**Hand-over note: bulk bag cell, customer visit**

The customer packs dry bulk goods and now moves filled bags by forklift, with a helper hanging the loops. They want nobody near the bags. They need a floor-standing two-axis gantry handler for a fenced cell: it takes a bag, lifts it, carries it along one line and sets it down. No cross travel, no turning.

**What it handles**
- Woven polypropylene bags, up to 1000 kg, 900 to 1050 mm across when filled. They stand flat on belts, filling stands and wagon beds. Loops lie anyhow.
- Reckon on a friction of only 0.2 between bag and machine.

**What it must do**
- 3000 mm of travel and 1200 mm of lift, serving surfaces from 1000 to 2200 mm above the floor.
- One bag a minute over full travel and full lift, two shifts a day.
- Keep hold of the bag through a power cut.

**Where it stands**
- Indoors, in heavy dust, on 6.0 by 4.5 m of floor.
- Conveyors and wagons up to 2.5 m wide come in at both ends, along the line of travel.
- The hall crane lifts 1.5 t, with 9 m under its hook. Everything goes up with that crane.
- 400 V three-phase, 20 kVA free. The control cabinet stands outside the fence.
- The customer supplies the fence with its door switches. We supply an emergency stop on the machine.

**For us**

We expect about twenty a year, each ordered by a different customer with much the same cell. We are a steel fabrication and machine-building shop. Our mill takes single pieces, but no whole welded frame, so straight running can't depend on machining one.

---

## What the bag asks for

At a friction of 0.2, two sides hold 1000 kg with 9.81 / (2 × 0.2) = 24.5 kN each. I take 50 kN a side, about twice that. A ram and clamp for this should weigh about 1400 kg, so the lift carries 2400 kg, or 23.5 kN. With a 610 kg carriage the travel axis moves about 3000 kg.

The frame's worst case is a run into the end buffers at 0.5 m/s: ½ × 3000 × 0.5² = 375 J. With 40 mm of stroke and a force that rises evenly, that is 19 kN at 4.7 m height.

## Four choices that set the layout

| Choice | Taken | Set aside, and why |
|---|---|---|
| Frame | Two portals, a twin-beam bridge across their middles | One row of posts with an arm: 29.5 kN at 1.36 m is 40 kN m, and two 220 mm posts would lean about 20 mm |
| Lift | Rigid ram through the carriage | Hoist: a bag 2.9 m down swings with a period of 3.4 s after every stop. Telescopic mast: a second set of guides, to save height that the hall has |
| Hold | Two flat jaws, moving together | Forks need a gap under the bag; hooks need a helper. One moving jaw puts the narrowest bag 75 mm further off centre than the widest |
| Squeeze | Screw with left and right threads | Air at 6 bar needs a 326 mm bore for 50 kN. Hydraulics add a power pack and must hold pressure in a power cut |

## Bridge and posts

Post centres are 4600 by 3370 mm. The base plates leave 2890 mm clear at each end.

The bridge beams are 340 × 180 × 8 tubes. With 29.5 kN at mid-span they sag F L³ / (48 E I) = 1.2 mm, with I = 240 × 10⁶ mm⁴ for the pair. The posts are 220 × 220 × 7. Under the drive's 5.5 kN peak they sway about 4.5 mm, reckoned as plain cantilevers to the rails. The buffer hit puts 22 kN m on each foot, 57 MPa in the tube, so feet and heads get gussets.

## A ram that doesn't swing

Two 230 × 160 × 6 tubes side by side make the ram. Rails front and rear run in four size 45 blocks, 600 mm apart in height. Travel at 0.5 m/s² pushes clamp and bag with 985 N, reckoned at the bag, 2.9 m below the lower blocks, and bends the ram less than 1 mm.

## Drives

| Axis | Needed | Available |
|---|---|---|
| Travel, 500 mm/s | 1.8 kN at 0.5 m/s², with friction | 6.4 N m × 20 × 0.9 / 37.5 mm = 3.07 kN |
| Lift, 250 mm/s | 23.5 kN; 6.4 kW with losses | 1600 N m × 0.97 / 50 mm = 31 kN up to the motor's 2000 rpm; 7.5 kW above that |
| Grip, 30 mm/s running free | 489 N m for 50 kN a jaw at a thread friction of 0.15 | 28.6 N m peak × 16 × 44/28 × 0.91 = 654 N m |

The lift motor could give 36 × 50 × 0.95 = 1710 N m, more than its gearbox is rated for, so the drive is limited to 1600, and to 1800 while accelerating. A spherical roller bearing about 70 mm from the mesh takes the lift pinion's tooth force. The loaded ram asks about 22 N m of a 72 N m motor brake.

## Keeping hold without power

The Tr50 × 8 screw locks itself: its slope is 0.055, below even a thread friction of 0.10. But a bag settles, and a rigid screw would then lose its force. So each nut pulls its jaw through two stacks of 44 disc springs, 31.8 kN as fitted and 50 kN after 20 mm more. A hardened ring halfway keeps each long stack straight on its guide. A probe in each yoke reads that stroke as grip force.

The bag's middle lies 513 mm below the screw, so each jaw puts 25.6 kN m on its guides: over blocks 240 mm apart, 53 kN a block, besides the weight. Four ribs carry it up in one piece, at 19.1 kN m / 310 cm³ = 62 MPa by the facing's upper edge.

## Straight guides on welded frames

Rails, racks and guide blocks lie on beds of steel-filled epoxy, cast against a levelled master after the weldment is straightened. The seats under rails and racks are plain flat bar, tapped once welded on. Only short faces, such as the ram's flange, are ground after welding.

## Materials and processes at twenty a year

Nothing here justifies a die or a casting pattern.

| Pieces | Material | Process, and what it asks |
|---|---|---|
| Posts, beams, ram, clamp and jaw tubes | S355 | Sawn, jig drilled, welded: square ends |
| Deck, walls, cheeks, ribs, yokes | S355 | Plasma or laser cut, welded; holes for guides and drives drilled after welding |
| Base plates, tube caps, gussets | S235 | Plasma or laser cut: flat outlines |
| Rail and rack seats | S235 | Sawn bar |
| Lift plate | S355 | Plasma cut, both faces ground, bored |
| Nut plates, bearing blocks | S355 | Cut, milled, zinc plated |
| Pinions | 16MnCr5 | Turned, hobbed, case hardened |
| Pinion shaft | 42CrMo4 | Turned, journals ground |
| Jaw facings | Stainless 304 | Laser cut, folded twice |
| Covers, cable trays | S235 sheet | Laser cut, folded |

Motors, reducers, guides, racks, screw, belt, springs, buffers, chains and sensors are bought.

## Dust, cables and grease

Hoods and side covers close the clamp's top and sides. Two tubes telescope over the screw between its nuts; outside them the thread is bare, and needs bellows before release, which the model lacks. Guide blocks have wipers. A pump on the carriage greases both pinions through felt wheels, as nobody should climb to 4.5 m every shift.

Eight cables run from sockets on a rear post through post, portal and beam to a connector in the tray. Five end on the carriage; three go on through a standing chain and down the rear ram tube. The emergency stop sits above the sockets.

## Going up with a 1.5 t crane

Posts, portals and bridge are bolted and dowelled together. On the bench the ram enters the carriage from below, then its head is screwed on. Carriage and ram go over the bridge as one lift, with the ram's top at about 7.5 m. The clamp bolts on below with eight M20.

For service the chain cables unplug at the tray. The ram is set down on its drop blocks before anyone works under it. The jaws' edges then lie 999 mm above the floor or slightly lower, so the customer must keep a parking place clear of the 1000 mm surfaces.

## Check against the brief

| Target | Verdict |
|---|---|
| 1000 kg at friction 0.2 | Grip force met: the drive grips again under 45 kN, and 2 × 45 × 0.2 = 18 kN, against 14.5 when the brake stops a sinking bag at 4.7 m/s². Whether each kind of bag bears it is to be tested |
| 3000 travel, 1200 lift | Met: 3000 and 1250 |
| Surfaces 1000 to 2200 | To be tested at the top: jaw edges run from 1030 to 2280, so a bag taken low at 1000 reaches 2280 - 30 = 2250, 50 mm clear of the top surface. Jaws that ended at 2230 would leave no clearance. How far a lifted bag's bottom sags must be measured first, as it comes off those 50 mm |
| Bags 900 to 1050 across | Met for size: jaws work from 800 to 1170. A 900 bag may give 50 mm a side before they reach their stops; to be tested |
| One bag a minute | Met by calculation: lifts 22 s, travel 14 s, jaws about 15 s, as they squeeze more slowly than they run free |
| Hold in a power cut | To be tested: the springs follow a bag that settles by up to 20 mm a side |
| 6.0 × 4.5 m floor | Met: 5.14 × 3.87 m |
| 2.5 m passage | Met: 2.89 m |
| 9 m under the hook | Met: 6.7 m at the chain's top in work; about 7.5 m while the carriage goes on, which leaves 1.5 m for slings |
| 1.5 t lifts | About 1 t at most, estimated; to be weighed |
| 20 kVA | Met: about 15 kVA, with 12.5 kW of motors |
| Dust, two shifts | Missed until the screw has its bellows, then to be tested. Fatigue of ribs, ram and disc springs and wear of the lead nuts must first be worked out for a bag a minute. The customer must say whether the dust can burn; the motors and sensors aren't chosen for that |
| Emergency stop | Met: on a rear post, 1.29 m up |
| No milling of whole frames | Met: the cast beds take up to 2 mm of error |

Weak spots, all still open:

- **Tall bags.** The ribs lean inward about 780 mm above the jaws' lower edge. A bag over about 810 mm must be gripped higher, and the excess comes off the top level. The customer must tell us the tallest bag; its excess over 810 mm is then added to the lift's upper end. The clamp has room for about 550 mm of that under the bridge; beyond it the posts must grow as well.
- **Settling without power.** After 20 mm a side the springs still hold 2 × 31.8 × 0.2 = 12.7 kN against 9.81. Stacks of 32 discs, fitted at 24.6 kN, would hold 9.84, with no margin. Past 20 mm the springs go slack, and that could drop a bag. So how far each kind of bag settles must be tried first; one that settles further needs more discs, and they take room between the yokes.
- **Thread friction.** At 0.20 the screw asks 611 of its 654 N m. The torque must be measured on a dusty screw; if it comes out higher than 654, the grip needs a larger motor.
- **Jaw blocks.** 53 kN each must be checked against the supplier's static rating.
- **Bag pressure.** 50 kN over 960 × 765 mm is 68 kPa. Each kind of bag is tried first, also with a loop caught under a jaw.
- **Lift.** It has one brake and no fall catch. The drop blocks only support a parked ram. Every shift the drive tests the brake, with the jaws empty and those blocks 30 mm short of bearing. It pushes down on the closed brake with 20 N m; with the empty ram's 13 that makes 33, half as much again as a loaded ram asks. If the brake slips, the ram is set down and stays there. The fence doors also need switches that stay locked, with or without power, until the ram lies on those blocks. That need is missed so far: the customer supplies the switches and must agree to that kind, and the safety relay needs a sure signal that the ram is down, as the lift's sensors report only to the PLC. A fall could then still wreck the machine, but with nobody under it.

The model below lacks the screw's bellows, the door locks with their signal and the addition for tall bags. The bellows and the locks hold up its release; the addition waits for the customer's answer.

design.py (build123d, millimetres) builds the pieces and their assembly, and ends with product, the parts list, where each made piece names the folder of its shop programs. Part 1 of 5:

FILE: design.py
"""Two-axis gantry for bulk bags: 3000 of travel, 1200 of lift, 1000 kg in a two-jaw plate clamp.

It works in a fenced cell, between the line's conveyors, filling stands and wagon beds, 1000 to 2200 above the floor."""

from functools import cache
from itertools import product as every
from math import acos, cos, degrees, pi, radians, sin, sqrt, tan
from typing import NamedTuple

from build123d import *


X, Y, Z = Vector(1, 0, 0), Vector(0, 1, 0), Vector(0, 0, 1)
ON, UNDER = (Align.CENTER, Align.CENTER, Align.MIN), (Align.CENTER, Align.CENTER, Align.MAX)


class Bar(NamedTuple):
    """A length of stock about the origin: w lies along the axis after `axis`, h along the next."""
    axis: str
    w: float
    h: float
    length: float
    wall: float = 0
    r: float = 0


class Holes(NamedTuple):
    """Like holes, from `mouths` against `out`. kind: drill, tap, ream or sink (counterbored for a cap screw of size d)."""
    kind: str
    d: float
    mouths: list
    depth: float
    out: Vector = Z
    blind: bool = False
    pitch: float = 0


class Rib(NamedTuple):
    """A gusset: `out` along its foot, `high` along its root, upright to `shoulder`, `top` wide at its tip."""
    out: float
    high: float
    shoulder: float
    top: float
    t: float


class Guide(NamedTuple):
    """A profile rail and its block."""
    w: float
    h: float
    pitch: float
    screw: float
    sink: float
    total: float
    block_w: float
    block_l: float
    holes: tuple


class Gear(NamedTuple):
    module: float
    teeth: int
    face: float
    length: float = 0
    hub: float = 0
    bore: float = 0

    @property
    def r(self):
        return self.module * self.teeth / 2


class Rack(NamedTuple):
    module: float
    teeth: int
    face: float
    back: float
    screw: float
    hole_in: float

    @property
    def length(self):
        return pi * self.module * self.teeth


class Servo(NamedTuple):
    frame: float
    length: float
    flange: float
    spigot: float
    pcd: float
    screw: float
    shaft: float
    shaft_l: float
    plug: float


class Planet(NamedTuple):
    """A planetary reducer; its stages are counted from the output inward."""
    frame: float
    length: float
    flange: float
    spigot: float
    pcd: float
    screw: float
    ring: float
    shaft: float
    shaft_l: float
    stages: tuple


class Chain(NamedTuple):
    """An energy chain: outside and inside sizes, link pitch, joints in its bend, links in its fixed and its moving run."""
    w: float
    h: float
    inner_w: float
    inner_h: float
    pitch: float
    bent: int
    fixed: int
    moving: int

    @property
    def count(self):
        return self.fixed + self.bent - 1 + self.moving

    @property
    def span(self):
        return self.pitch / tan(pi / 2 / self.bent)

    def bends(self, rolled=0):
        """The angle at each link's first pin, when the bend has rolled so many links toward the fixed end."""
        return [180 / self.bent * max(0, min(1, u + 1, self.bent - u)) for u in (k + rolled - self.fixed for k in range(self.count))]


class Collar(NamedTuple):
    """A slit clamping hub round a motor's shaft; its screw lies `down` under the motor's flange."""
    d: float
    bore: float
    down: float
    screw: float

    @property
    def arm(self):
        return (self.d + self.bore) / 4


def both(a):
    return -a, a


def grid(xs, ys, zs):
    return list(every(*(v if isinstance(v, (tuple, list)) else [v] for v in (xs, ys, zs))))


def row(count, pitch, middle=0):
    return [middle + (k - (count - 1) / 2) * pitch for k in range(count)]


def ring(pcd, count, z, start=0, centre=(0, 0)):
    turns = [radians(start + 360 * k / count) for k in range(count)]
    return [(centre[0] + pcd / 2 * cos(a), centre[1] + pcd / 2 * sin(a), z) for a in turns]


# ---------------------------------------------------------------- stock and standards
T2, T3, T5, T6, T8, T10, T13, T16, T19, T25, T32 = 1.9, 3.04, 4.76, 6.35, 7.94, 9.53, 12.7, 15.88, 19.05, 25.4, 31.75
T38, T76 = 38.1, 76.2
CLEAR = {5: 5.5, 6: 6.6, 8: 9, 10: 11, 12: 13.5, 16: 17.5, 20: 22}  # ISO 273 medium
SINK = {8: (15, 9), 10: (18, 11), 12: (20, 13)}  # counterbores for ISO 4762: diameter, depth
WASHER = {10: (10.5, 20, 2), 12: (13, 24, 2.5), 16: (17, 30, 3), 20: (21, 37, 3)}  # ISO 7089
HEX = {6: (10, 4, 5.2), 12: (18, 7.5, 10.8), 20: (30, 12.5, 18)}  # across flats, ISO 4017 head, ISO 4032 nut
KEY = {24: (8, 7, 4), 32: (10, 8, 5), 35: (10, 8, 5), 40: (12, 8, 5), 60: (18, 11, 7)}  # DIN 6885 by shaft: width, height, depth in the shaft
KEY_PLAY, SLIP, TIGHT, LEAD_IN = 0.3, 0.03, 0.015, 1  # over a key; off a shaft that slips in; on a bearing's journal, m5; chamfers
KEYWAY_R, HUB_R = 0.5, 0.8  # inside corners of the hardened pinion
GROUND = 0.5  # taken off a short joint face after welding
# No mill here takes a whole weldment, so rails, racks and blocks lie on beds of steel-filled epoxy. Each set is cast in one go against a levelled
# master, with its datum lips, and runs up to 2 thicker or thinner as the straightened weldment wanders
BED, BLOCK_BED, LIP_H, LIP_W = 5, 3, 4, 6
PORT, SMALL_PORT = 50, 20  # cable holes in tubes
SENSOR_D, SENSOR_L, SENSOR_BOOT, SENSOR_GAP = 18, 80, 12, 4  # M18 x 1 sensors
GUIDE_35 = Guide(34, 29, 80, 8, 12, 55, 70, 112, (50, 50))  # size 35 rail, square block
GUIDE_45 = Guide(45, 38, 105, 12, 17, 60, 120, 139, (80, 100))  # size 45 rail, flanged block
BLOCK_FLANGE, BLOCK_THREAD, BLOCK_CAPS = 15, 12, 34
SERVO = Servo(130, 205, 12, 110, 145, 8, 24, 55, 23)  # 2 kW, frame 130
GRIP_SERVO = SERVO._replace(length=210)  # 3 kW
LIFT_SERVO = Servo(180, 265, 20, 114.3, 200, 12, 35, 79, 40)  # 7.5 kW, frame 180
ENCODER_CAP, SOCKET_OUT, SOCKET_ASIDE, ENCODER_PLUG = 45, 20, 24, 23
TRAVEL_PLANET = Planet(115, 185, 12, 110, 130, 8, 44, 32, 65, (5, 4))
GRIP_PLANET = Planet(142, 195, 15, 130, 165, 10, 56, 40, 90, (4, 4))
PLANET_COLLAR, PLANET_STAGE, LIFT_RATIO = 20, 35, 50
PLANET_HUB, BEVEL_HUB = Collar(64, SERVO.shaft, 26, 6), Collar(84, LIFT_SERVO.shaft, 39, 8)
SET_SCREW = (8, 12)
BEARING_6008, BEARING_33206, BEARING_22215 = (40, 68, 15), (30, 62, 25), (75, 130, 31)

# ---------------------------------------------------------------- axes
TRAVEL, LIFT, GRIP = (-1300, 1700), (-50, 1200), (-20, 180)  # the lift's last 50 carry a bag clear of the top surface
GRIP_OPEN = GRIP[1] - 15  # the jaws stop here in work, short of their steel stops
CARRIAGE_X, JAW_Y = -85, 420  # where the ram and the jaws' faces stand
OVERTRAVEL, TRIP = 30, 10  # past a range's end to its buffer, and to its limit sensor

# ---------------------------------------------------------------- posts and portals
SPAN_X, SPAN_Y = 4600, 3370
POST = Bar("Z", 220, 220, 3642, 7, 20)
POST_PORT_Z, FEED_Z = 690, 1200  # the posts' round holes; that of the rear right post, at hand height
BASE_L, BASE_W, DRAIN = 540, 480, 40
BASE_HOLES = [Holes("drill", 28, grid(both(235), row(4, 134), T25), T25),  # for M24 anchors
              Holes("tap", 20, grid(both(130), both(205), T25), T25)]  # for levelling screws
FOOT_GUSSET, CAP_GUSSET, PORTAL_GUSSET = Rib(125, 460, 240, 15, T16), Rib(104, 330, 175, 15, T13), Rib(110, 180, 15, 15, T13)
GUSSET_Y, SNIPE = 80, 12
CAP_L, CAP_W, CAP_T, FOOT_T, CAP_PORT = 460, 380, T25, T16, 100  # the post's cap plate, and the portal's foot on it
CAP_BOLTS, CAP_TAPS = (Holes(kind, d, grid(both(185), (*both(35), *both(140)), t), t) for kind, d, t in (("drill", CLEAR[20], FOOT_T), ("tap", 20, CAP_T)))
FOOT_DOWELS, CAP_DOWELS = (Holes("ream", 16, [(135 * s, -150 * s, t) for s in both(1)], t) for t in (FOOT_T, CAP_T))
POST_MID = T25 + POST.length / 2
POST_TOP = T25 + POST.length
POST_PORT, FEED_PORT = (Holes("drill", PORT, [(0, -POST.h / 2, z - POST_MID)], POST.wall, -Y) for z in (POST_PORT_Z, FEED_Z))
BEAM_W, BEAM_H, BEAM_WALL, BEAM_R, BEAM_Y = 180, 340, 8, 20, 370
PORTAL = Bar("Y", BEAM_H, BEAM_W, 3720, BEAM_WALL, BEAM_R)
PORTAL_Z = POST_TOP + CAP_T + FOOT_T
PORTAL_HOLES = [Holes("drill", PORT, grid(0, both(SPAN_Y / 2), -BEAM_H / 2), BEAM_WALL, -Z),
                Holes("drill", PORT, grid(0, both(BEAM_Y), BEAM_H / 2), BEAM_WALL)]  # cable way
CAP_INSET, CAP_GAP, VENT, END_PORT = 3, 0.2, 8, 70
BOX_W, BOX_H, BOX_D, BOX_WALL, BOX_BOSS, PANEL_T = 160, 260, 110, 4, 16, T5  # plug box behind the rear right post
BOX_SPOTS, LID_SPOTS = grid(both(50), both(90), 0), grid(both(BOX_W / 2 - BOX_BOSS / 2), both(BOX_H / 2 - BOX_BOSS / 2), 0)
EARTH_AT, EARTH_LUG = (0, -100, 0), (1, 26, 7)  # the earth screws of post and panel; lug: thickness, length, barrel
BOX_TAPS = Holes("tap", 6, [(u, -POST.h / 2, FEED_Z - POST_MID + v) for u, v, _ in (*BOX_SPOTS, EARTH_AT)], POST.wall, -Y)
SOCKET_X, SOCKET_Y, SOCKET_CUT, SOCKET_FLANGE, SOCKET_BACK = 30, -10, (35, 86), (43, 113), 14  # size 16B bulkhead housings
SOCKET_SPOTS = grid(both(32 / 2), both(103 / 2), 0)
STOP_Y, STOP_HOLE, STOP_BACK = 92, 22.3, 40
# the eight trunk cables: diameter, place in the bundle that passes the ports, lane in the travel chain, side of the plug box
TRUNK = [(16, (0, -14), 0, -1), (8, (-14, -9), 14, 1), (12, (14, -5), 26, -1), (8, (0, 0), 38, 1),
         (9, (-12, 2), 48.5, 1), (12, (11, 9), 61, -1), (8, (-10, 12), 73, 1), (9, (0, 16), 83.5, 1)]

# ---------------------------------------------------------------- bridge
SEAT_L, SEAT_Z = 1300, PORTAL_Z + BEAM_H
BRIDGE_SPOTS = grid((*both(150), *both(560)), both(55), T25)
BRIDGE_BOLTS, BRIDGE_TAPS = Holes("drill", CLEAR[20], BRIDGE_SPOTS, T25), Holes("tap", 20, BRIDGE_SPOTS, T25)
BRIDGE_DOWELS = Holes("ream", 16, [(615, 55, T25), (-615, -55, T25)], T25)
BEAM = Bar("X", BEAM_W, BEAM_H, 4760, BEAM_WALL, BEAM_R)
BEAM_Z = SEAT_Z + 2 * T25
BEAM_MID, BEAM_TOP, BEAM_PORT_X, BEAM_PORT_UP = BEAM_Z + BEAM_H / 2, BEAM_Z + BEAM_H, 1500, 15
BEAM_HOLES = [Holes("drill", PORT, grid(both(SPAN_X / 2), 0, -BEAM_H / 2), BEAM_WALL, -Z),
              *(Holes("drill", PORT, [(BEAM_PORT_X, s * BEAM_W / 2, BEAM_PORT_UP)], BEAM_WALL, Y * s) for s in both(1))]
TIE_L, TIE_H = 2 * BEAM_Y - BEAM_W, BEAM_H - BEAM_R
BRIDGE_GUSSET = Rib(160, TIE_H, 70, 50, T19)
SEAT_H = 20
RAIL_Y, RAIL_Z, TRAVEL_RAIL_HOLES = 385, BEAM_TOP + SEAT_H + BED, 50
RAIL_SEAT = Bar("X", 50, SEAT_H, TRAVEL_RAIL_HOLES * GUIDE_35.pitch + 40)
RAIL_TAPS = Holes("tap", 8, grid(row(TRAVEL_RAIL_HOLES, GUIDE_35.pitch), 0, SEAT_H / 2), SEAT_H)
TRAVEL_RACK, TRAVEL_PINION = Rack(3, 340, 29, 26, 8, 9), Gear(3, 25, 32, 44, 56, 35)
RACK_PITCH, BACKLASH, FELT_TEETH = 125, 0.2, 17
DRIVE_X, PITCH_LINE_Y = 315, -293  # the travel pinion, from the ram; the rack's pitch line
DRIVE_Y = PITCH_LINE_Y + TRAVEL_PINION.r
RACK_X = CARRIAGE_X + DRIVE_X + (TRAVEL_RACK.teeth / 2 - 148) * pi * TRAVEL_RACK.module  # its middle; gap 148 is in mesh
RACK_SEAT, RACK_SEAT_Y = Bar("X", 40, SEAT_H, 3240), PITCH_LINE_Y - TRAVEL_RACK.back + TRAVEL_RACK.hole_in
RACK_TAPS = Holes("tap", 8, grid(row(26, RACK_PITCH), 0, SEAT_H / 2), SEAT_H)
HOUSING_X = 195  # half the room between the carriage's cheeks
CHEEK_X = HOUSING_X + T19
UPRIGHT_X, UPRIGHT_W, UPRIGHT_H, UPRIGHT_GUSSET = 2260, 110, 330, Rib(95, 290, 15, 20, T13)
BUFFER_Z, BUFFER, HEAD_W, HEAD_H = BEAM_TOP + 255, (80, 80, 12, 12), 84, 100  # buffer: diameter, length, stud, its length
HEAD_X = [CARRIAGE_X + end + s * (CHEEK_X + OVERTRAVEL + BUFFER[1]) for s, end in zip(both(1), TRAVEL)]
LONG_ARM, SHORT_ARM = (Bar("X", 60, 60, UPRIGHT_X - abs(x) - T13, 5, 8) for x in HEAD_X)
HEAD_TAP = Holes("tap", BUFFER[2], [(0, 0, T13)], T13)
FLAG, FLAG_Y = Bar("X", 40, 40, 150, 4, 6), 320  # seen by the home and limit sensors

# ---------------------------------------------------------------- ram
JAW_BOTTOM, JAW_H, RISER_H, SLIDE_T, JAW_SEAT_H, FRAME_H, FLANGE_T = 1080, 825, 77, T19, 35, 200, T32 - GROUND
JAW_TOP = JAW_BOTTOM + JAW_H
JAW_RAIL_Z = JAW_TOP + RISER_H + SLIDE_T + BLOCK_BED + GUIDE_45.total
FRAME_Z = JAW_RAIL_Z + BED + JAW_SEAT_H
STOP_SEAT_H = 25 - GROUND
STOP_SEAT_Z = FRAME_Z - STOP_SEAT_H
FRAME_MID, FRAME_TOP = FRAME_Z + FRAME_H / 2, FRAME_Z + FRAME_H
RAM_Z = FRAME_TOP + 2 * FLANGE_T
RAM = Bar("Z", 230, 160, 2780, 6, 14)  # two of these side by side
RAM_MID, RAM_TOP = RAM_Z + RAM.length / 2, RAM_Z + RAM.length
RAM_PORT = Holes("drill", PORT, [(-RAM.w / 2, 0, 155 - RAM.length / 2)], RAM.wall, -X)
FLANGE, RECESS, RECESS_H, FLANGE_PORT = 450, 160, 15, 140  # centring recess
FLANGE_SPOTS = grid(both(185), (*both(60), *both(190)), FLANGE_T)
FLANGE_BOLTS, FLANGE_TAPS = Holes("drill", CLEAR[20], FLANGE_SPOTS, FLANGE_T), Holes("tap", 20, FLANGE_SPOTS, FLANGE_T)
FLANGE_DOWEL = Holes("ream", 16, [(185, 0, FLANGE_T)], FLANGE_T)
CENTRING_BORE, CENTRING_H = 136, 2 * RECESS_H - 0.2
RAM_GUSSET, RAM_GUSSET_AT = Rib(62, 160, 60, 14, T13), (88, 135)
LIFT_SEAT_H, LIFT_RAIL_HOLES = 16, 22
LIFT_RISE = LIFT_SEAT_H + BED  # from the ram's faces to its rails and its rack
LIFT_SEAT = Bar("X", 60, LIFT_SEAT_H, LIFT_RAIL_HOLES * GUIDE_45.pitch)
LIFT_TAPS = Holes("tap", 12, grid(row(LIFT_RAIL_HOLES, GUIDE_45.pitch), 0, LIFT_SEAT_H / 2), LIFT_SEAT_H)
LIFT_RACK, LIFT_PINION = Rack(5, 140, 49, 34, 12, 12), Gear(5, 20, 50)
LIFT_RACK_SEAT, LIFT_RACK_Y = Bar("X", 40, LIFT_SEAT_H, 2220), -140  # the rack's back
LIFT_RACK_TAPS = Holes("tap", 12, grid(row(18, RACK_PITCH), 0, LIFT_SEAT_H / 2), LIFT_SEAT_H)
LIFT_Y, LIFT_PINION_X = LIFT_RACK_Y + LIFT_RACK.back + LIFT_PINION.r, (LIFT_PINION.face - LIFT_RACK.face - RAM.w) / 2 - LIFT_RISE
RAM_FLAG_Y = -120

# ---------------------------------------------------------------- carriage; x from the ram's axis, z from the deck's top
DECK_T = T32
DECK = RAIL_Z + GUIDE_35.total + BLOCK_BED + DECK_T
DECK_X, DECK_Y, TONGUE_X, TONGUE_Y, DECK_PORT = (-530, 330), 450, 420, 350, 96
BLOCK_X = row(3, 350, -90)
WALL_IN = RAM.h + LIFT_RISE + GUIDE_45.total + BLOCK_BED
WALL_OUT, WALL_UP, WALL_L, WELD_GAP = WALL_IN + T25, 420, 765, 0.2  # under the deck
WALL_DOWN, LIFT_BLOCK_Z, LIFT_Z = WALL_L - WALL_UP, (-265, 335), 200
# The lift blocks are screwed on from inside, where a key reaches them through the housing's open ends
WALL_TAPS = Holes("tap", 10, [(u, WALL_DOWN + z + v, T25) for z in LIFT_BLOCK_Z for u, v, _ in grid(both(50), both(40), 0)], T25)
WALL_EYES = grid(both(150), WALL_DOWN + 370, 32)  # for shackles: the carriage is craned by these, with the ram on its drop blocks
PAD, PAD_X = (50, 30, 10, 12), 60  # the ram's buffers
LEG, LEG_Y = Bar("Z", 80, 25, 195), BEAM_Y - BEAM_W / 2 - PAD[0] / 2 - 3  # under the rear wall, for the buffer that ends the lift
LEG_TAP = Holes("tap", PAD[2], [(0, 0, -LEG.length / 2)], 16, -Z, True)
CHEEK_Y, CHEEK_TOP_Y, CHEEK_SHOULDER, CHEEK_PORT, CHEEK_BORE, SKIRT_Y = 440, 330, 115, (310, 40), 120, 275
SKIRT_H = 200
SENSOR_X = (-480, -420, 300)  # travel: home, left limit, right limit
SENSOR_Z = (390, 330, -190)  # lift: home, lower limit, upper limit
CHEEK_SENSORS = Holes("tap", SENSOR_D, grid(RAM_FLAG_Y, SENSOR_Z[:2], T19), T19, pitch=1)
SKIRT_SENSOR = Holes("tap", SENSOR_D, [(RAM_FLAG_Y, DECK_T + SKIRT_H + SENSOR_Z[2], T19)], T19, pitch=1)
DECK_SENSORS = Holes("tap", SENSOR_D, grid(SENSOR_X, FLAG_Y, DECK_T), DECK_T, pitch=1)
DECK_SCREWS = Holes("drill", CLEAR[8], [(x + u, y + v, DECK_T) for y in both(RAIL_Y) for x in BLOCK_X for u, v, _ in grid(both(25), both(25), 0)], DECK_T)
DECK_CABLE = Holes("drill", SMALL_PORT, [(290, -40, DECK_T)], DECK_T)
JACK = Bar("Z", 40, 30, 25)  # jack screw blocks
JACK_GAP, JACK_L, JACK_TAP = 15, 60, Holes("tap", 12, [(0, 0, JACK.length / 2)], JACK.length)

# travel drive: a stand with the pinion shaft in two bearings
STAND_H, STAND_D, STAND_FLANGE, STAND_WAIST, STAND_PCD, NOSE_D, NOSE_L = 255, 170, 20, 104, 144, 90, 38
STAND_RECESS, STAND_ROOM, STAND_ROOM_Z, STAND_THROAT, SPACER_L = 13, 86, 100, 62, 40
SEAT_END = -NOSE_L + 2 * BEARING_6008[2] + SPACER_L
STAND_SCREWS = Holes("drill", 14.5, ring(STAND_PCD, 4, STAND_FLANGE), STAND_FLANGE)  # with play: a locked jack screw sets the mesh and keeps it
STAND_ACCESS = [Holes("drill", 16, ring(STAND_PCD, 4, STAND_H), STAND_FLANGE), Holes("drill", 16, ring(TRAVEL_PLANET.pcd, 4, 0, 45), STAND_FLANGE, -Z)]  # for the driver
STAND_TOP = Holes("drill", CLEAR[8], ring(TRAVEL_PLANET.pcd, 4, STAND_H, 45), STAND_FLANGE)
COUPLING_D, COUPLING_L, COUPLING_HUB, COUPLING_Z = 80, 114, 45, 120  # size 38 jaw coupling
COUPLING_SCREWS = (COUPLING_HUB / 2, COUPLING_L - COUPLING_HUB / 2)
STAND_WINDOWS = Holes("drill", 16, grid(STAND_WAIST / 2, 0, [COUPLING_Z + z for z in COUPLING_SCREWS]), 11, X)  # to the coupling's set screws
BEARING_CAP_T, BEARING_CAP_BORE, BEARING_CAP_PCD = 7, 60, 79
NOSE_TAPS = Holes("tap", 5, ring(BEARING_CAP_PCD, 4, -NOSE_L, 45), 12, -Z, True)
BEARING_CAP_HOLES = Holes("drill", CLEAR[5], ring(BEARING_CAP_PCD, 4, BEARING_CAP_T, 45), BEARING_CAP_T)
OUTER_SPACER, INNER_SPACER = (67.8, 61), (47, 40.2)
PINION_Z, COLLAR_D, THREAD_L, THREAD_PITCH, RELIEF, SHAFT_TOP, LOCK_NUT = -89, 48, 13, 1.5, (37.6, 3), 174, (58, 9)  # KM8 on M40 x 1.5
SHAFT_RELIEFS = (-NOSE_L, SEAT_END + 1 - RELIEF[1])  # for the wheel at the collar, and for the thread
SHAFT_KEYS = [(TRAVEL_PINION.bore, PINION_Z + (TRAVEL_PINION.length + 1) / 2, 40), (TRAVEL_PLANET.shaft, COUPLING_Z + COUPLING_HUB / 2, 56)]  # shaft, middle, length
SHAFT_TAP = Holes("tap", 10, [(0, 0, PINION_Z + 1)], 22, -Z, True)
TRAVEL_WASHER, LIFT_WASHER = (48, 8, 10), (80, 10, 12)  # diameter, thickness, countersunk screw
FELT_ANGLE = 270 + 9 * 360 / TRAVEL_PINION.teeth  # in line with a tooth
FELT_AT = ring(2 * TRAVEL_PINION.r + TRAVEL_PINION.module * FELT_TEETH, 1, 0, FELT_ANGLE, (DRIVE_X, DRIVE_Y))[0]
FELT_BORE, FELT_STUD, FELT_INLET, HOSE_D = 12, (10, 14), 16, 6  # each felt is as wide as its pinion, and fed through the side of its axle
TRAVEL_FELT_OFF, LIFT_FELT_OFF = -DECK_T - PINION_Z - TRAVEL_PINION.face, HOUSING_X + LIFT_PINION_X - LIFT_PINION.face
PUMP, PUMP_AT, PUMP_FOOT_T, PUMP_CARTRIDGE = (100, 90, 120), (70, 392), 8, (86, 90)  # the felts' lubricator behind the rear wall
PUMP_SCREWS, PUMP_OUTLETS, PUMP_PLUG = grid(both(62), 0, PUMP_FOOT_T), grid(both(25), -PUMP[1] / 2 - 8, 95), (PUMP[0] / 2 + 20, -25, 60)
DISTRIBUTOR, DISTRIBUTOR_AT, DISTRIBUTOR_SCREWS = (196, 54, 22), (350, 100), grid(both(90), 0, 0)  # M12 sensor boxes
DISTRIBUTOR_PORTS, PORT_H = grid(row(5, 27, -14), both(13), 0) + [(68, 0, 0)], 25  # ten ports and the trunk

# lift drive; u runs toward the front from the pinion's axis, v up
BEVEL_OFFSET, BEVEL_Z, BEVEL_FLANGE_V, BEVEL_PCD, BEVEL_SPIGOT = 110, 80, 197, 165, BEARING_22215[1]
BEVEL_U, BEVEL_V, BEVEL_BODY, BEVEL_BORE, BEVEL_END = (-116, 176), 125, (15, 160), 60, 166
BEVEL_SEAM, BEVEL_PLUGS = 15, grid(55, (-85, 60), 0) + grid(120, -40, 0)  # on the front: the cover's seam, the oil plugs
LIFT_PLATE_T, LIFT_PLATE_U, LIFT_PLATE_V = T38 - 2 * GROUND, (-171, 134), 175
LIFT_PLATE_SPOTS = grid(row(3, 85, LIFT_Y), both(150), 0)
LIFT_PLATE_SCREWS = Holes("drill", 19, [(u, v, LIFT_PLATE_T) for u, v, _ in LIFT_PLATE_SPOTS], LIFT_PLATE_T)  # with play, as in the stand
LIFT_PLATE_SINKS = Holes("sink", 10, ring(BEVEL_PCD, 8, 0, 22.5), LIFT_PLATE_T, -Z)
LIFT_FELT_U = -LIFT_PINION.r - LIFT_PINION.module * FELT_TEETH / 2
CHEEK_T = T19 - GROUND  # where the lift plate lies
CHEEK_SEAT = [(u - LIFT_Y + 4 * s, v) for s, u, v in zip(both(1), LIFT_PLATE_U, (LIFT_Z - LIFT_PLATE_V - 4, WALL_UP))]  # two corners of that face
CHEEK_HOLES = [Holes("tap", 16, [(u - LIFT_Y, v + LIFT_Z, CHEEK_T) for u, v, _ in LIFT_PLATE_SPOTS], CHEEK_T),
               Holes("tap", FELT_STUD[0], [(LIFT_FELT_U - LIFT_Y, LIFT_Z, CHEEK_T)], CHEEK_T)]
GEARBOX_X = -HOUSING_X - CHEEK_T - LIFT_PLATE_T
# The lift pinion is one with its shaft; its sizes run from the toothed end. A roller bearing in the lift plate takes the tooth force
LIFT_NECK, LIFT_FACE = 85, LIFT_PINION_X - GEARBOX_X
LIFT_RELIEF, LIFT_CORNER = 0.8, 1.5  # round reliefs at both shoulders: off the diameter; their radius, which is the 22215's corner
LIFT_SHOULDERS = (LIFT_FACE - LIFT_PLATE_T, LIFT_FACE - LIFT_PLATE_T + BEARING_22215[2] - 1)
LIFT_SHAFT_END = LIFT_FACE + BEVEL_END - 3
LIFT_KEY = (BEVEL_BORE, LIFT_SHAFT_END - 70, 125)
LIFT_SHAFT_TAP = Holes("tap", LIFT_WASHER[2], [(0, 0, LIFT_SHAFT_END)], 24, blind=True)

# the ram's stops
SHELF_Z = DECK - WALL_DOWN - LEG.length - PAD[1] - LIFT[1] - OVERTRAVEL
LIFT_RAIL_Z = SHELF_Z + 5 + LIFT_SEAT.length / 2
LIFT_RACK_Z = DECK + LIFT_Z + (LIFT_RACK.teeth / 2 - 130) * pi * LIFT_RACK.module  # its middle; gap 130 is in mesh
SHELF = Bar("X", 95, 125, 180, 12)  # an angle
SHELF_PAD_W, SHELF_GUSSET, SHELF_SPOTS = 160, Rib(80, 108, 10, 10, T13), grid(both(45), 85, 0)
SHELF_HOLES = Holes("drill", CLEAR[16], [(u, SHELF.wall, v) for u, v, _ in SHELF_SPOTS], SHELF.wall, Y)
SHELF_TAPS = Holes("tap", 16, [(u, v, T19) for u, v, _ in SHELF_SPOTS], T19)
FINGER, FINGER_X = (25, 140, 85, T5, 5), 148  # width, height, foot, thickness, radius
HEAD_Z, RAM_HEAD_W, RAM_HEAD_L, HEAD_T = RAM_TOP + T19, 250, 590, T19
DROP_BLOCK = Bar("X", 110, 80, RAM.w)
HEAD_RIB, HEAD_RIB_X = (280, 90, T10), 40  # stands on the head, from its middle out over the front drop block
DROP_Y = RAM_HEAD_L / 2 - 10 - DROP_BLOCK.w / 2
DROP_TAPS = Holes("tap", PAD[2], grid(both(PAD_X), WALL_IN + T25 / 2 - DROP_Y, -DROP_BLOCK.h / 2), 16, -Z, True)
RAM_HEAD_SPOTS = grid(both(80), (-130, -40, 130), 0)
RAM_CAP_TAPS = Holes("tap", 16, [(u, v, T19) for u, v, _ in RAM_HEAD_SPOTS], T19)
RAM_HEAD_HOLES = Holes("drill", CLEAR[16], [(u, v, HEAD_T) for u, v, _ in RAM_HEAD_SPOTS], HEAD_T)

# ---------------------------------------------------------------- energy chains
TRAVEL_CHAIN, LIFT_CHAIN = Chain(145, 64, 125, 50, 80, 6, 11, 9), Chain(95, 56, 75, 40, 70, 9, 12, 9)
LINK_PLAY, LINK_SWING = 0.1, (-1, 31)
TAB_L, TAB_HOLE_X, TAB_HOLE_Y, TAB_RISE = 50, 55, 30, 2  # the end links' tabs: their holes from the pin, their face proud of the chain
COMB_L, COMB_PITCH, COMB_UNDER = 30, 12.5, 8  # the combs that the cables are tied to, under the chain's middle
CHAIN_Y, CHAIN_FLOOR = 575, DECK - TRAVEL_CHAIN.span - TRAVEL_CHAIN.h - 2 * TAB_RISE  # travel chain and tray behind the rear beam
TRAY_L, TRAY_W, TRAY_H, SHEET_R = 1700, 196, 50, 2.5
TRAY_ARMS, TRAY_ARM = row(3, 780), Bar("Y", 15, 50, 215)
TRAY_SPOTS = (*both(83), *both(TAB_HOLE_Y))
TRAY_ARM_Y = BEAM_Y + BEAM_W / 2 + TRAY_ARM.length / 2
TRAY_ARM_TAPS = Holes("tap", 6, grid(0, [CHAIN_Y - TRAY_ARM_Y + v for v in TRAY_SPOTS], TRAY_ARM.w / 2), TRAY_ARM.w)
CHAIN_FIXED_X = CARRIAGE_X + DECK_X[0] + TAB_L / 2 + (TRAVEL_CHAIN.fixed - TRAVEL_CHAIN.moving) * TRAVEL_CHAIN.pitch
TRAY_X = [CHAIN_FIXED_X - TRAY_ARMS[0] - k * TRAY_L for k in (1, 0)]
CONNECTOR, CONNECTOR_FOOT, CONNECTOR_HOOD = (70, 120, 46), (30, 4), 80  # over the tray's middle arm: the chain's cables unplug here
TOW_Y, TOW_W, TOW_T = (355, CHAIN_Y + 55), TAB_L, T13
TOW_HOLES = Holes("drill", CLEAR[8], grid(0, (375, 425), TOW_T), TOW_T)
TOW_TAPS = Holes("tap", 6, grid(0, [CHAIN_Y + v for v in both(TAB_HOLE_Y)], TOW_T), TOW_T)
LIFT_CHAIN_X, LIFT_CHAIN_Y, RAM_PORT_D = -385, 60, 70  # its fixed strand
LIFT_STRAND_X = LIFT_CHAIN_X + LIFT_CHAIN.span
RAM_PORT_AT = (LIFT_STRAND_X - 12, LIFT_CHAIN_Y, RAM_PORT_D)
HORN = (100, 90, 65, T6, 8)  # bent chain brackets: width, height, foot, thickness, radius
MAST = (130, HEAD_Z + HEAD_T + HORN[1] - (LIFT_CHAIN.fixed - LIFT_CHAIN.moving) * LIFT_CHAIN.pitch - DECK, 100, T10, 12)
BRACKET_HOLE_Y, BRACKET_HOLE_IN, BRACKET_TAB_DOWN = 30, 18, 20
MAST_X, HORN_X = LIFT_CHAIN_X - LIFT_CHAIN.h / 2 - TAB_RISE, LIFT_STRAND_X + LIFT_CHAIN.h / 2 + TAB_RISE
HORN_TAPS = Holes("tap", 8, grid(HORN_X + HORN[2] - BRACKET_HOLE_IN, [LIFT_CHAIN_Y + v for v in both(BRACKET_HOLE_Y)], HEAD_T), HEAD_T)
DECK_HOLES = [DECK_SCREWS, DECK_SENSORS, DECK_CABLE,
              Holes("tap", 12, ring(STAND_PCD, 4, DECK_T, 0, (DRIVE_X, DRIVE_Y)), DECK_T),
              Holes("tap", 6, [(PUMP_AT[0] + u, PUMP_AT[1], DECK_T) for u, _, _ in PUMP_SCREWS], 14, blind=True),
              Holes("tap", FELT_STUD[0], [FELT_AT], 18, -Z, True),
              Holes("tap", 8, grid(DECK_X[0] + TOW_W / 2, [y for _, y, _ in TOW_HOLES.mouths], DECK_T), 18, blind=True),
              Holes("tap", 8, grid(MAST_X - MAST[2] + BRACKET_HOLE_IN, [LIFT_CHAIN_Y + v for v in both(BRACKET_HOLE_Y)], DECK_T), 18, blind=True),
              Holes("tap", 5, [(DISTRIBUTOR_AT[0], DISTRIBUTOR_AT[1] + u, DECK_T) for u, _, _ in DISTRIBUTOR_SCREWS], 12, blind=True)]

# ---------------------------------------------------------------- clamp; the frame lies under its covers
FRAME_X, FRAME_Y, FRAME_WALL, FRAME_R, COVER_H = 485, 876, 5, 12, 236
JAW_RAIL_X, JAW_RAIL_HOLES = 370, 15
SIDE_TUBE = Bar("Y", FRAME_H, 80, 2 * FRAME_Y - 6, 8, 16)  # narrow, so that the rail's seat is welded to both its webs
CROSS_TUBE = Bar("X", 80, FRAME_H, 2 * JAW_RAIL_X - SIDE_TUBE.h, FRAME_WALL, FRAME_R)
END_TUBE = CROSS_TUBE._replace(w=100)
CROSS_Y, END_Y, CROSS_PORT_X = 155, FRAME_Y - END_TUBE.w / 2, 110
COVER_SCREW_DOWN, HOOD_TOP_Y, HOOD_END_X, SIDE_PORT, HOOD_GAP, HOOD_SEAM = 18, (120, 720), row(3, 260), (690, 120, 25), 10, 0.5
COVER_SCREW_Y, COVER_FOLD, SPACER = row(7, 250), FRAME_X - JAW_RAIL_X + 15, (8, 5, 8)  # spacer: across flats, thread, its length
COVER_HOLE, CLIP_Y, CLIP_UP, CLIP_D, CLIP_TAIL = 6.6, 620, 25, 14, 18  # wide holes for M5, as the frame is welded; the clip for a jaw's leads
CLIP_TAP = Holes("tap", 5, [(-SIDE_TUBE.h / 2, CLIP_Y - CLIP_TAIL, CLIP_UP - FRAME_H / 2)], SIDE_TUBE.wall, -X)
HOOD_SCREW_Y = [s * y for s in both(1) for y in HOOD_TOP_Y]
SIDE_TUBE_HOLES = [CLIP_TAP, Holes("tap", 5, grid(0, HOOD_SCREW_Y, FRAME_H / 2), SIDE_TUBE.wall),
                   Holes("tap", 5, [(-SIDE_TUBE.h / 2, u, 0) for u, _, _ in DISTRIBUTOR_SCREWS], SIDE_TUBE.wall, -X)]
CROSS_TUBE_HOLES = [Holes("drill", PORT, grid(both(CROSS_PORT_X), s * CROSS_TUBE.w / 2, 0), FRAME_WALL, Y * s) for s in both(1)]
JAW_SEAT = Bar("X", 60, JAW_SEAT_H, JAW_RAIL_HOLES * GUIDE_45.pitch)
JAW_SEAT_TAPS = Holes("tap", 12, grid(row(JAW_RAIL_HOLES, GUIDE_45.pitch), 0, JAW_SEAT_H / 2), 24, blind=True)
SPACER_TAPS = Holes("tap", SPACER[1], grid(COVER_SCREW_Y, JAW_SEAT.w / 2, COVER_SCREW_DOWN - JAW_SEAT_H / 2), 10, Y, True)
COVER_SPACER_L = FRAME_X - JAW_RAIL_X - JAW_SEAT.w / 2
END_SEAT, JAW_STOP_Y, JAW_STOP_X = Bar("X", END_TUBE.w, 25, 674), 792, 292
JAW_STOP, JAW_STOP_GUSSET, JAW_STOP_SPOTS = Bar("X", 75, 100, 90, 10), Rib(61, 86, 8, 8, T10), grid(both(17), 30, 0)  # an angle
JAW_STOP_HOLES = Holes("drill", CLEAR[10], [(u, v, JAW_STOP.wall) for u, v, _ in JAW_STOP_SPOTS], JAW_STOP.wall)
SLIDE_INNER = -200
MID_SEAT, MID_STOP_Y = Bar("X", 80, 25, 670), JAW_Y + GRIP[0] + SLIDE_INNER  # stops for the shut jaws
MID_SEAT_TAPS = Holes("tap", 10, [(x + u, v - MID_SEAT.w / 2, MID_SEAT.h / 2 - GROUND) for x in both(JAW_STOP_X) for u, v, _ in JAW_STOP_SPOTS], STOP_SEAT_H)
SCREW_Z, SCREW_D, SCREW_LEAD, SCREW_THREAD, SCREW_NECK, JOURNAL_Y = 1975, 50, 8, (325, 698), 40, 786  # Tr50 x 8
PILLOW_D, PILLOW_T, PILLOW_FOOT, PILLOW_FOOT_T, PILLOW_H = 90, T76, 160, 25, STOP_SEAT_Z - SCREW_Z
PILLOW_SEAT, PILLOW_RELIEF, PILLOW_THROAT = BEARING_33206[1], (54, 33), 50  # H7 for the cup; room for the cage: diameter, depth
PILLOW_HOLES = Holes("drill", CLEAR[16], grid(both(62), PILLOW_H, row(2, 40, PILLOW_T / 2)), PILLOW_FOOT_T, Y)
GUARD_W, GUARD_Y, GUARD_DOWN, GUARD_FOOT, GUARD_SPOTS = 240, 773, 65, 835, grid(both(102), 820, 0)  # belt guard: its web, its floor under the screw, its foot
GUARD_PORT, GUARD_NOTCH = SCREW_NECK + 6, (PILLOW_FOOT + 6, JOURNAL_Y - 3)
END_SEAT_HOLES = [Holes("tap", 5, [(u, y - END_Y, END_SEAT.h / 2 - GROUND) for u, y, _ in GUARD_SPOTS], 10, blind=True),
                  Holes("tap", 16, [(u, JOURNAL_Y + w - END_Y, END_SEAT.h / 2 - GROUND) for u, _, w in PILLOW_HOLES.mouths], STOP_SEAT_H),
                  Holes("tap", 10, [(x + u, JAW_STOP_Y + v - END_Y, END_SEAT.h / 2 - GROUND) for x in both(JAW_STOP_X) for u, v, _ in JAW_STOP_SPOTS], STOP_SEAT_H),
                  Holes("tap", 5, grid(HOOD_END_X, END_SEAT.w / 2, COVER_SCREW_DOWN - END_SEAT.h / 2), 12, Y, True)]
BELT_PITCH, BELT_W, BELT_T, BELT_CORD, PULLEY_W, PULLEY_TEETH, BELT_CENTRES = 8, 62, 3, 0.8, 72, (44, 28), 215  # 8M belt of 720
GRIP_Z, GRIP_FACE_Y = SCREW_Z + BELT_CENTRES, SCREW_THREAD[1] - PLANET_COLLAR
GRIP_PLATE, GRIP_PLATE_SPOTS = (250, 190, 15), grid(both(105), both(42), 0)
SHIELD_Y = GRIP_FACE_Y + GRIP_PLATE[2]  # the belt's shield hangs on the grip plate; v from the motor's axis
SHIELD_W, SHIELD_FOLD, SHIELD_V, SHIELD_SPOTS = 170, GUARD_Y - 1 - SHIELD_Y, (-BELT_CENTRES - 58, 75), grid(both(25), -83, 0)
SHIELD_NOTCHES = [(SCREW_D + 6, SHIELD_V[0], 32 - BELT_CENTRES), (140, -70, SHIELD_V[1])]  # for the screw and the reducer: width, from, to
GRIP_PLATE_HOLES = [Holes("drill", CLEAR[GRIP_PLANET.screw], ring(GRIP_PLANET.pcd, 4, GRIP_PLATE[2], 45), GRIP_PLATE[2]),
                    Holes("tap", 5, [(u, v, GRIP_PLATE[2]) for u, v, _ in SHIELD_SPOTS], GRIP_PLATE[2]),
                    Holes("tap", 12, [(u, v, GRIP_PLATE[2]) for u, v, _ in GRIP_PLATE_SPOTS], GRIP_PLATE[2])]
LUG_X, LUG_H, LUG_T, LUG_SLOT = (80, CROSS_TUBE.length / 2), 136, T16, (22, 14)  # slots to tension the belt
TAB = (60, 40, 33)  # sensor tab: length, width, the sensor from its root
TAB_TAP = Holes("tap", SENSOR_D, [(TAB[2], 0, T6)], T6, pitch=1)
OPEN_SENSOR_X = 145  # sees the rear yoke as the jaws come to GRIP_OPEN

# jaws; y runs outward from the gripping face
JAW_W, FACING_T, FACING_H, FACING_FOLD, FACING_R, TAPER_Z = 960, 3.42, 765, 40, 4, 585
JAW_IN, RIB_X, RIB_T = JAW_W / 2 - FACING_T - T13, 265, T19
BAYS = (RIB_X - RIB_T / 2, RIB_X + RIB_T / 2, JAW_IN)  # the faces of the ribs
TOP_BAR, BOTTOM_BAR = Bar("X", 170, JAW_H - FACING_H, 2 * BAYS[0], 8, 16), Bar("X", 90, 70, 2 * JAW_IN, 5, 8)
MULLION = Bar("Z", 50, 50, FACING_H - BOTTOM_BAR.h, 4, 6)
TRANSOM = Bar("X", 50, 50, BAYS[0] - MULLION.w / 2, 4, 6)
OUTER_BAR, OUTER_TRANSOM = (bar._replace(length=BAYS[2] - BAYS[1]) for bar in (TOP_BAR, TRANSOM))
TRANSOM_Z, RIB_BACK, RIB_FRONT = 415, 5, FACING_T + FACING_R + 1
RISER_ROOT, RISER_R, RISER_TIP, RISER_NOSE = 790, 40, -190, 15  # each rib runs on past the top bar, and out under the inner block
FACING_SCREWS, FACING_SCREW_Y = row(5, 170, FACING_H / 2), 27
END_RIB_TAPS = Holes("tap", 6, grid(FACING_SCREW_Y, FACING_SCREWS, T13), T13)
LOAD_TABS = [((MULLION.w / 2, 275), X), ((MULLION.w / 2, 580), X), ((-160, TRANSOM_Z - TRANSOM.h / 2), -Z)]  # x and z of the root, and the way to the sensor
LOAD_SENSORS, LOAD_TAB_Y, FACING_PORT = [(x + way.X * TAB[2], z + way.Z * TAB[2], 0) for (x, z), way in LOAD_TABS], 35, 20
JAW_CABLE = (200, 125)
TOP_BAR_HOLES = [Holes("drill", SMALL_PORT, [(JAW_CABLE[0], JAW_CABLE[1] - FACING_T - TOP_BAR.w / 2, s * TOP_BAR.h / 2)], TOP_BAR.wall, Z * s) for s in both(1)]
SLIDE_Y, SLIDE_W, JAW_BLOCK_Y = (SLIDE_INNER, JAW_STOP_Y - GRIP[1] - JAW_Y), 240, (-125, 115)
SLIDE_TAPS = Holes("tap", 10, [(u, y + v, SLIDE_T) for y in JAW_BLOCK_Y for u, v, _ in grid(both(50), both(40), 0)], SLIDE_T)
NUT_D, NUT_L, NUT_FLANGE, NUT_FLANGE_T, NUT_PCD = 72, 75, 110, 16, 90  # bronze flange nuts
NIPPLE_TAP = Holes("tap", 6, [(0, -NUT_FLANGE / 2, -NUT_FLANGE_T / 2)], 8, -Y)
SCREW_COVERS, SCREW_COVER_WALL, SCREW_COVER_L = (58, 66), 2, 590  # two tubes telescope over the screw, between the nuts
YOKE_H, YOKE_TOP, YOKE_END, YOKE_Y, YOKE_T, YOKE_PORT = 150, 165, 70, 10, T38, 78  # over the top bar's front web, from rib to rib
SPRING_X, GRIP_SENSOR_AT, PROBE = 103, (-140, 40), (6, 3)  # the force sensor's plunger: diameter, and length when pushed in
# Each guide carries two packs of discs, with a spring seat under each
DISC, DISCS, DISC_FREE, DISC_FITTED = (90, 46, 5), 22, 7, 6.28  # DIN 2093 A90 in series: 15.9 kN as fitted, 25 kN after 20 more, 570 to 980 MPa
STACK_L, SPRING_SEAT, SPRING_CAP = DISCS * DISC_FITTED, (92, DISC[1], 5), (92, CLEAR[20], 18)
YOKE_HOLES = [Holes("drill", CLEAR[20], grid(both(SPRING_X), SCREW_Z - JAW_TOP, YOKE_T), YOKE_T),
              Holes("tap", SENSOR_D, [(GRIP_SENSOR_AT[0], SCREW_Z - JAW_TOP + GRIP_SENSOR_AT[1], YOKE_T)], YOKE_T, pitch=1)]
NUT_PLATE = (310, 130, 37)
NUT_PLATE_TAPS = Holes("tap", 10, ring(NUT_PCD, 6, NUT_PLATE[2]), NUT_PLATE[2])
NUT_PLATE_GUIDES = Holes("drill", 49, grid(both(SPRING_X), 0, NUT_PLATE[2]), NUT_PLATE[2])  # with play: the nut floats, to find the screw's line
SPRING_GUIDE_D, SPRING_GUIDE_L = 45, NUT_PLATE[2] + 2 * (SPRING_SEAT[2] + STACK_L)
SPRING_GUIDE_TAPS = [Holes("tap", 20, [(0, 0, z)], 48, way, True) for z, way in ((0, -Z), (SPRING_GUIDE_L, Z))]


# ================================================================ features that many pieces share
def at(point, along=X, up=Z):
    return Plane(Vector(point), x_dir=along, z_dir=up).location


def seats(holes, lift=0):
    """Where a screw's head lies on each of these holes."""
    down = SINK[holes.d][1] if holes.kind == "sink" else 0
    return [at(Vector(p) + holes.out * (lift - down), Y if abs(holes.out.X) else X, holes.out) for p in holes.mouths]


def drill(*groups):
    for holes in groups:
        with Locations(*seats(holes)):
            if holes.kind == "sink":
                Cylinder(SINK[holes.d][0] / 2, SINK[holes.d][1], align=ON, mode=Mode.SUBTRACT)
            Cylinder((CLEAR[holes.d] if holes.kind == "sink" else holes.d) / 2, holes.depth, align=UNDER, mode=Mode.SUBTRACT)


def barrel(d, z0, z1, mode=Mode.ADD, centre=(0, 0)):
    with Locations((*centre, z0)):
        Cylinder(d / 2, z1 - z0, align=ON, mode=mode)


def half_section(*points):
    """Points (radius, z) of a round piece, as a sketch to revolve."""
    with BuildSketch(Plane.XZ) as sketch:
        Polygon(*points, align=None)
    return sketch.sketch


def bore_section(d, z0, z1, lead=LEAD_IN):
    """A through bore with a lead-in at both mouths."""
    r = d / 2
    return half_section((0, z0), (r + lead, z0), (r, z0 + lead), (r, z1 - lead), (r + lead, z1), (0, z1))


def key_on(shaft, z, length):
    """A parallel key in a bought shaft, toward +X."""
    w, h, depth = KEY[shaft]
    with Locations((shaft / 2 - depth + h / 2, 0, z)):
        Box(h, w - SLIP, length)


def keyway_to(shaft):
    return shaft / 2 + KEY[shaft][1] - KEY[shaft][2] + KEY_PLAY


def keyed_bore(shaft, z0, z1, r=0):
    barrel(shaft, z0, z1, Mode.SUBTRACT)
    with BuildSketch(Plane.XY.offset(z0)) as sketch:
        with Locations((keyway_to(shaft) / 2, 0)):
            RectangleRounded(keyway_to(shaft), KEY[shaft][0], r) if r else Rectangle(keyway_to(shaft), KEY[shaft][0])
    extrude(sketch.sketch, amount=z1 - z0, mode=Mode.SUBTRACT)


def keyseat(shaft, z, length):
    with BuildSketch(Plane.YZ.offset(shaft / 2 - KEY[shaft][2])) as sketch:
        with Locations((0, z)):
            SlotOverall(length, KEY[shaft][0], rotation=90)
    extrude(sketch.sketch, amount=KEY[shaft][1], mode=Mode.SUBTRACT)


def sawn(bar, *holes, ground=0):
    """A tube or flat bar with its holes; `ground` comes off its top."""
    with BuildPart() as part:
        with BuildSketch({"X": Plane.YZ, "Y": Plane.ZX, "Z": Plane.XY}[bar.axis].offset(-bar.length / 2)):
            if bar.wall:
                RectangleRounded(bar.w, bar.h, bar.r)
                RectangleRounded(bar.w - 2 * bar.wall, bar.h - 2 * bar.wall, bar.r - bar.wall, mode=Mode.SUBTRACT)
            else:
                with Locations((0, -ground / 2)):
                    Rectangle(bar.w, bar.h - ground)
        extrude(amount=bar.length)
        drill(*holes)
    return part.part


def angle_bar(bar, *holes):
    with BuildPart() as part:
        with BuildSketch(Plane.YZ):
            Polygon((0, 0), (bar.w, 0), (bar.w, bar.wall), (bar.wall, bar.wall), (bar.wall, bar.h), (0, bar.h), align=None)
        extrude(amount=bar.length / 2, both=True)
        drill(*holes)
    return part.part


def plate(w, h, t, *holes, corner=0, middle=(0, 0), ports=()):
    """A rectangular plate; ports (x, y, d) are cut with its outline."""
    with BuildPart() as part:
        with BuildSketch():
            with Locations(middle):
                RectangleRounded(w, h, corner) if corner else Rectangle(w, h)
            for x, y, d in ports:
                with Locations((x, y)):
                    Circle(d / 2, mode=Mode.SUBTRACT)
        extrude(amount=t)
        drill(*holes)
    return part.part


def bed(seat, taps, back, front):
    """Cast on a seat, out to `front`; its lip stands `back` behind the screws."""
    with BuildPart() as part:
        with BuildSketch(Plane.YZ):
            Polygon((-seat.w / 2, 0), (front, 0), (front, BED), (-back, BED), (-back, BED + LIP_H), (-seat.w / 2, BED + LIP_H), align=None)
        extrude(amount=seat.length / 2, both=True)
        drill(Holes("drill", CLEAR[taps.d], [(x, y, BED) for x, y, _ in taps.mouths], BED))
    return part.part


def gusset(rib):
    """Its corner is sniped to pass the seam behind it."""
    with BuildPart() as part:
        with BuildSketch():
            Polygon((SNIPE, 0), (rib.out, 0), (rib.out, rib.shoulder), (rib.top, rib.high), (0, rib.high), (0, SNIPE), align=None)
        extrude(amount=rib.t)
    return part.part


def folded(line, t, r):
    """The section of a sheet t thick, whose outside follows `line` with the metal on its left; r inside the bends."""
    points = [Vector(p) for p in line]
    left = [Z.cross((b - a).normalized()) for a, b in zip(points, points[1:])]
    inside = [points[0] + left[0] * t, *(p + (a + b) * t for p, a, b in zip(points[1:], left, left[1:])), points[-1] + left[-1] * t]
    with BuildSketch() as sketch:
        with BuildLine():
            FilletPolyline(*points, radius=r + t)
            FilletPolyline(*inside, radius=r)
            Line(points[0], inside[0])
            Line(points[-1], inside[-1])
        make_face()
    return sketch.sketch


def gear_section(module, teeth, backlash):
    """Involute teeth of 20 degrees, the first on +X."""
    pitch = module * teeth / 2
    base, tip, root = pitch * cos(radians(20)), pitch + module, pitch - 1.25 * module
    unroll = lambda r: tan(acos(base / r)) - acos(base / r)
    half = lambda r: (pi * module / 2 - backlash) / (2 * pitch) + unroll(pitch) - unroll(max(r, base))
    polar = lambda r, a: (r * cos(a), r * sin(a))
    radii = [base + (tip - base) * (k / 5) ** 1.5 for k in range(6)]
    blend = [(root + rise * module, half(base) + out * module / root) for rise, out in ((0, 0.39), (0.04, 0.24), (0.16, 0.11), (0.39, 0.03))]  # as the hob leaves the root
    with BuildSketch() as sketch:
        with BuildLine():
            for k in range(teeth):
                a, step = 2 * pi * k / teeth, 2 * pi / teeth
                for s in both(1):
                    Spline(*(polar(r, a + s * turn) for r, turn in blend), polar(base, a + s * half(base)))
                    Spline(*(polar(r, a + s * half(r)) for r in radii))
                ThreePointArc(polar(tip, a - half(tip)), polar(tip, a), polar(tip, a + half(tip)))
                ThreePointArc(polar(root, a + blend[0][1]), polar(root, a + step / 2), polar(root, a + step - blend[0][1]))
        make_face()
    return sketch.sketch


# ================================================================ posts and portals
def make_post():
    return sawn(POST, POST_PORT)


def make_feed_post():
    return sawn(POST, FEED_PORT, BOX_TAPS)


def make_base_plate():
    return plate(BASE_L, BASE_W, T25, *BASE_HOLES, corner=10, ports=[(0, 0, DRAIN)])


def make_foot_gusset():
    return gusset(FOOT_GUSSET)


def make_cap_gusset():
    return gusset(CAP_GUSSET)


def make_cap_plate():
    return plate(CAP_L, CAP_W, CAP_T, CAP_TAPS, CAP_DOWELS, corner=15, ports=[(0, 0, CAP_PORT)])


def make_portal_foot():
    return plate(CAP_L, CAP_W, FOOT_T, CAP_BOLTS, FOOT_DOWELS, corner=15, ports=[(0, 0, CAP_PORT)])


def make_portal_beam():
    return sawn(PORTAL, *PORTAL_HOLES)

def make_portal_gusset():
    return gusset(PORTAL_GUSSET)


def tube_cap(hole):
    inset = BEAM_WALL + CAP_GAP
    return plate(BEAM_W - 2 * inset, BEAM_H - 2 * inset, T8, corner=BEAM_R - inset, ports=[(0, 0, hole)])


def make_tube_cap():
    return tube_cap(VENT)


def make_port_cap():
    """Its hole lets a hook in, to draw the cables round their bends."""
    return tube_cap(END_PORT)


def make_bridge_seat():
    return plate(SEAT_L, BEAM_W, T25, BRIDGE_TAPS, BRIDGE_DOWELS, corner=10, ports=[(y, 0, END_PORT) for y in both(BEAM_Y)])


def make_plug_panel():
    """The plug box's lid, with two bulkhead sockets, the stop button and an earth screw."""
    with BuildPart() as part:
        with BuildSketch():
            RectangleRounded(BOX_W, BOX_H, BOX_BOSS / 2)
            with Locations(*grid(both(SOCKET_X), SOCKET_Y, 0)):
                RectangleRounded(*SOCKET_CUT, 2, mode=Mode.SUBTRACT)
            with Locations((0, STOP_Y)):
                Circle(STOP_HOLE / 2, mode=Mode.SUBTRACT)
            with Locations(*LID_SPOTS):
                Circle(CLEAR[6] / 2, mode=Mode.SUBTRACT)
        extrude(amount=PANEL_T)
        drill(PANEL_TAPS, PANEL_EARTH)
    return part.part


PANEL_TAPS = Holes("tap", 4, [(x + u, SOCKET_Y + v, PANEL_T) for x in both(SOCKET_X) for u, v, _ in SOCKET_SPOTS], PANEL_T)
PANEL_EARTH = Holes("tap", 6, [(*EARTH_AT[:2], PANEL_T)], PANEL_T)  # its thread is masked from the paint


# ================================================================ bridge
def make_bridge_beam():
    return sawn(BEAM, *BEAM_HOLES)


def make_bridge_foot():
    return plate(SEAT_L, BEAM_W, T25, BRIDGE_BOLTS, BRIDGE_DOWELS, corner=10, ports=[(y, 0, END_PORT) for y in both(BEAM_Y)])


def make_tie_plate():
    return plate(TIE_L, TIE_H, T19)


def make_bridge_gusset():
    return gusset(BRIDGE_GUSSET)


def make_rail_seat():
    return sawn(RAIL_SEAT, RAIL_TAPS)


def make_rack_seat():
    return sawn(RACK_SEAT, RACK_TAPS)


def make_buffer_upright():
    return plate(UPRIGHT_W, UPRIGHT_H, T19, middle=(0, UPRIGHT_H / 2))


def make_upright_gusset():
    return gusset(UPRIGHT_GUSSET)


def make_long_arm():
    return sawn(LONG_ARM)


def make_short_arm():
    return sawn(SHORT_ARM)
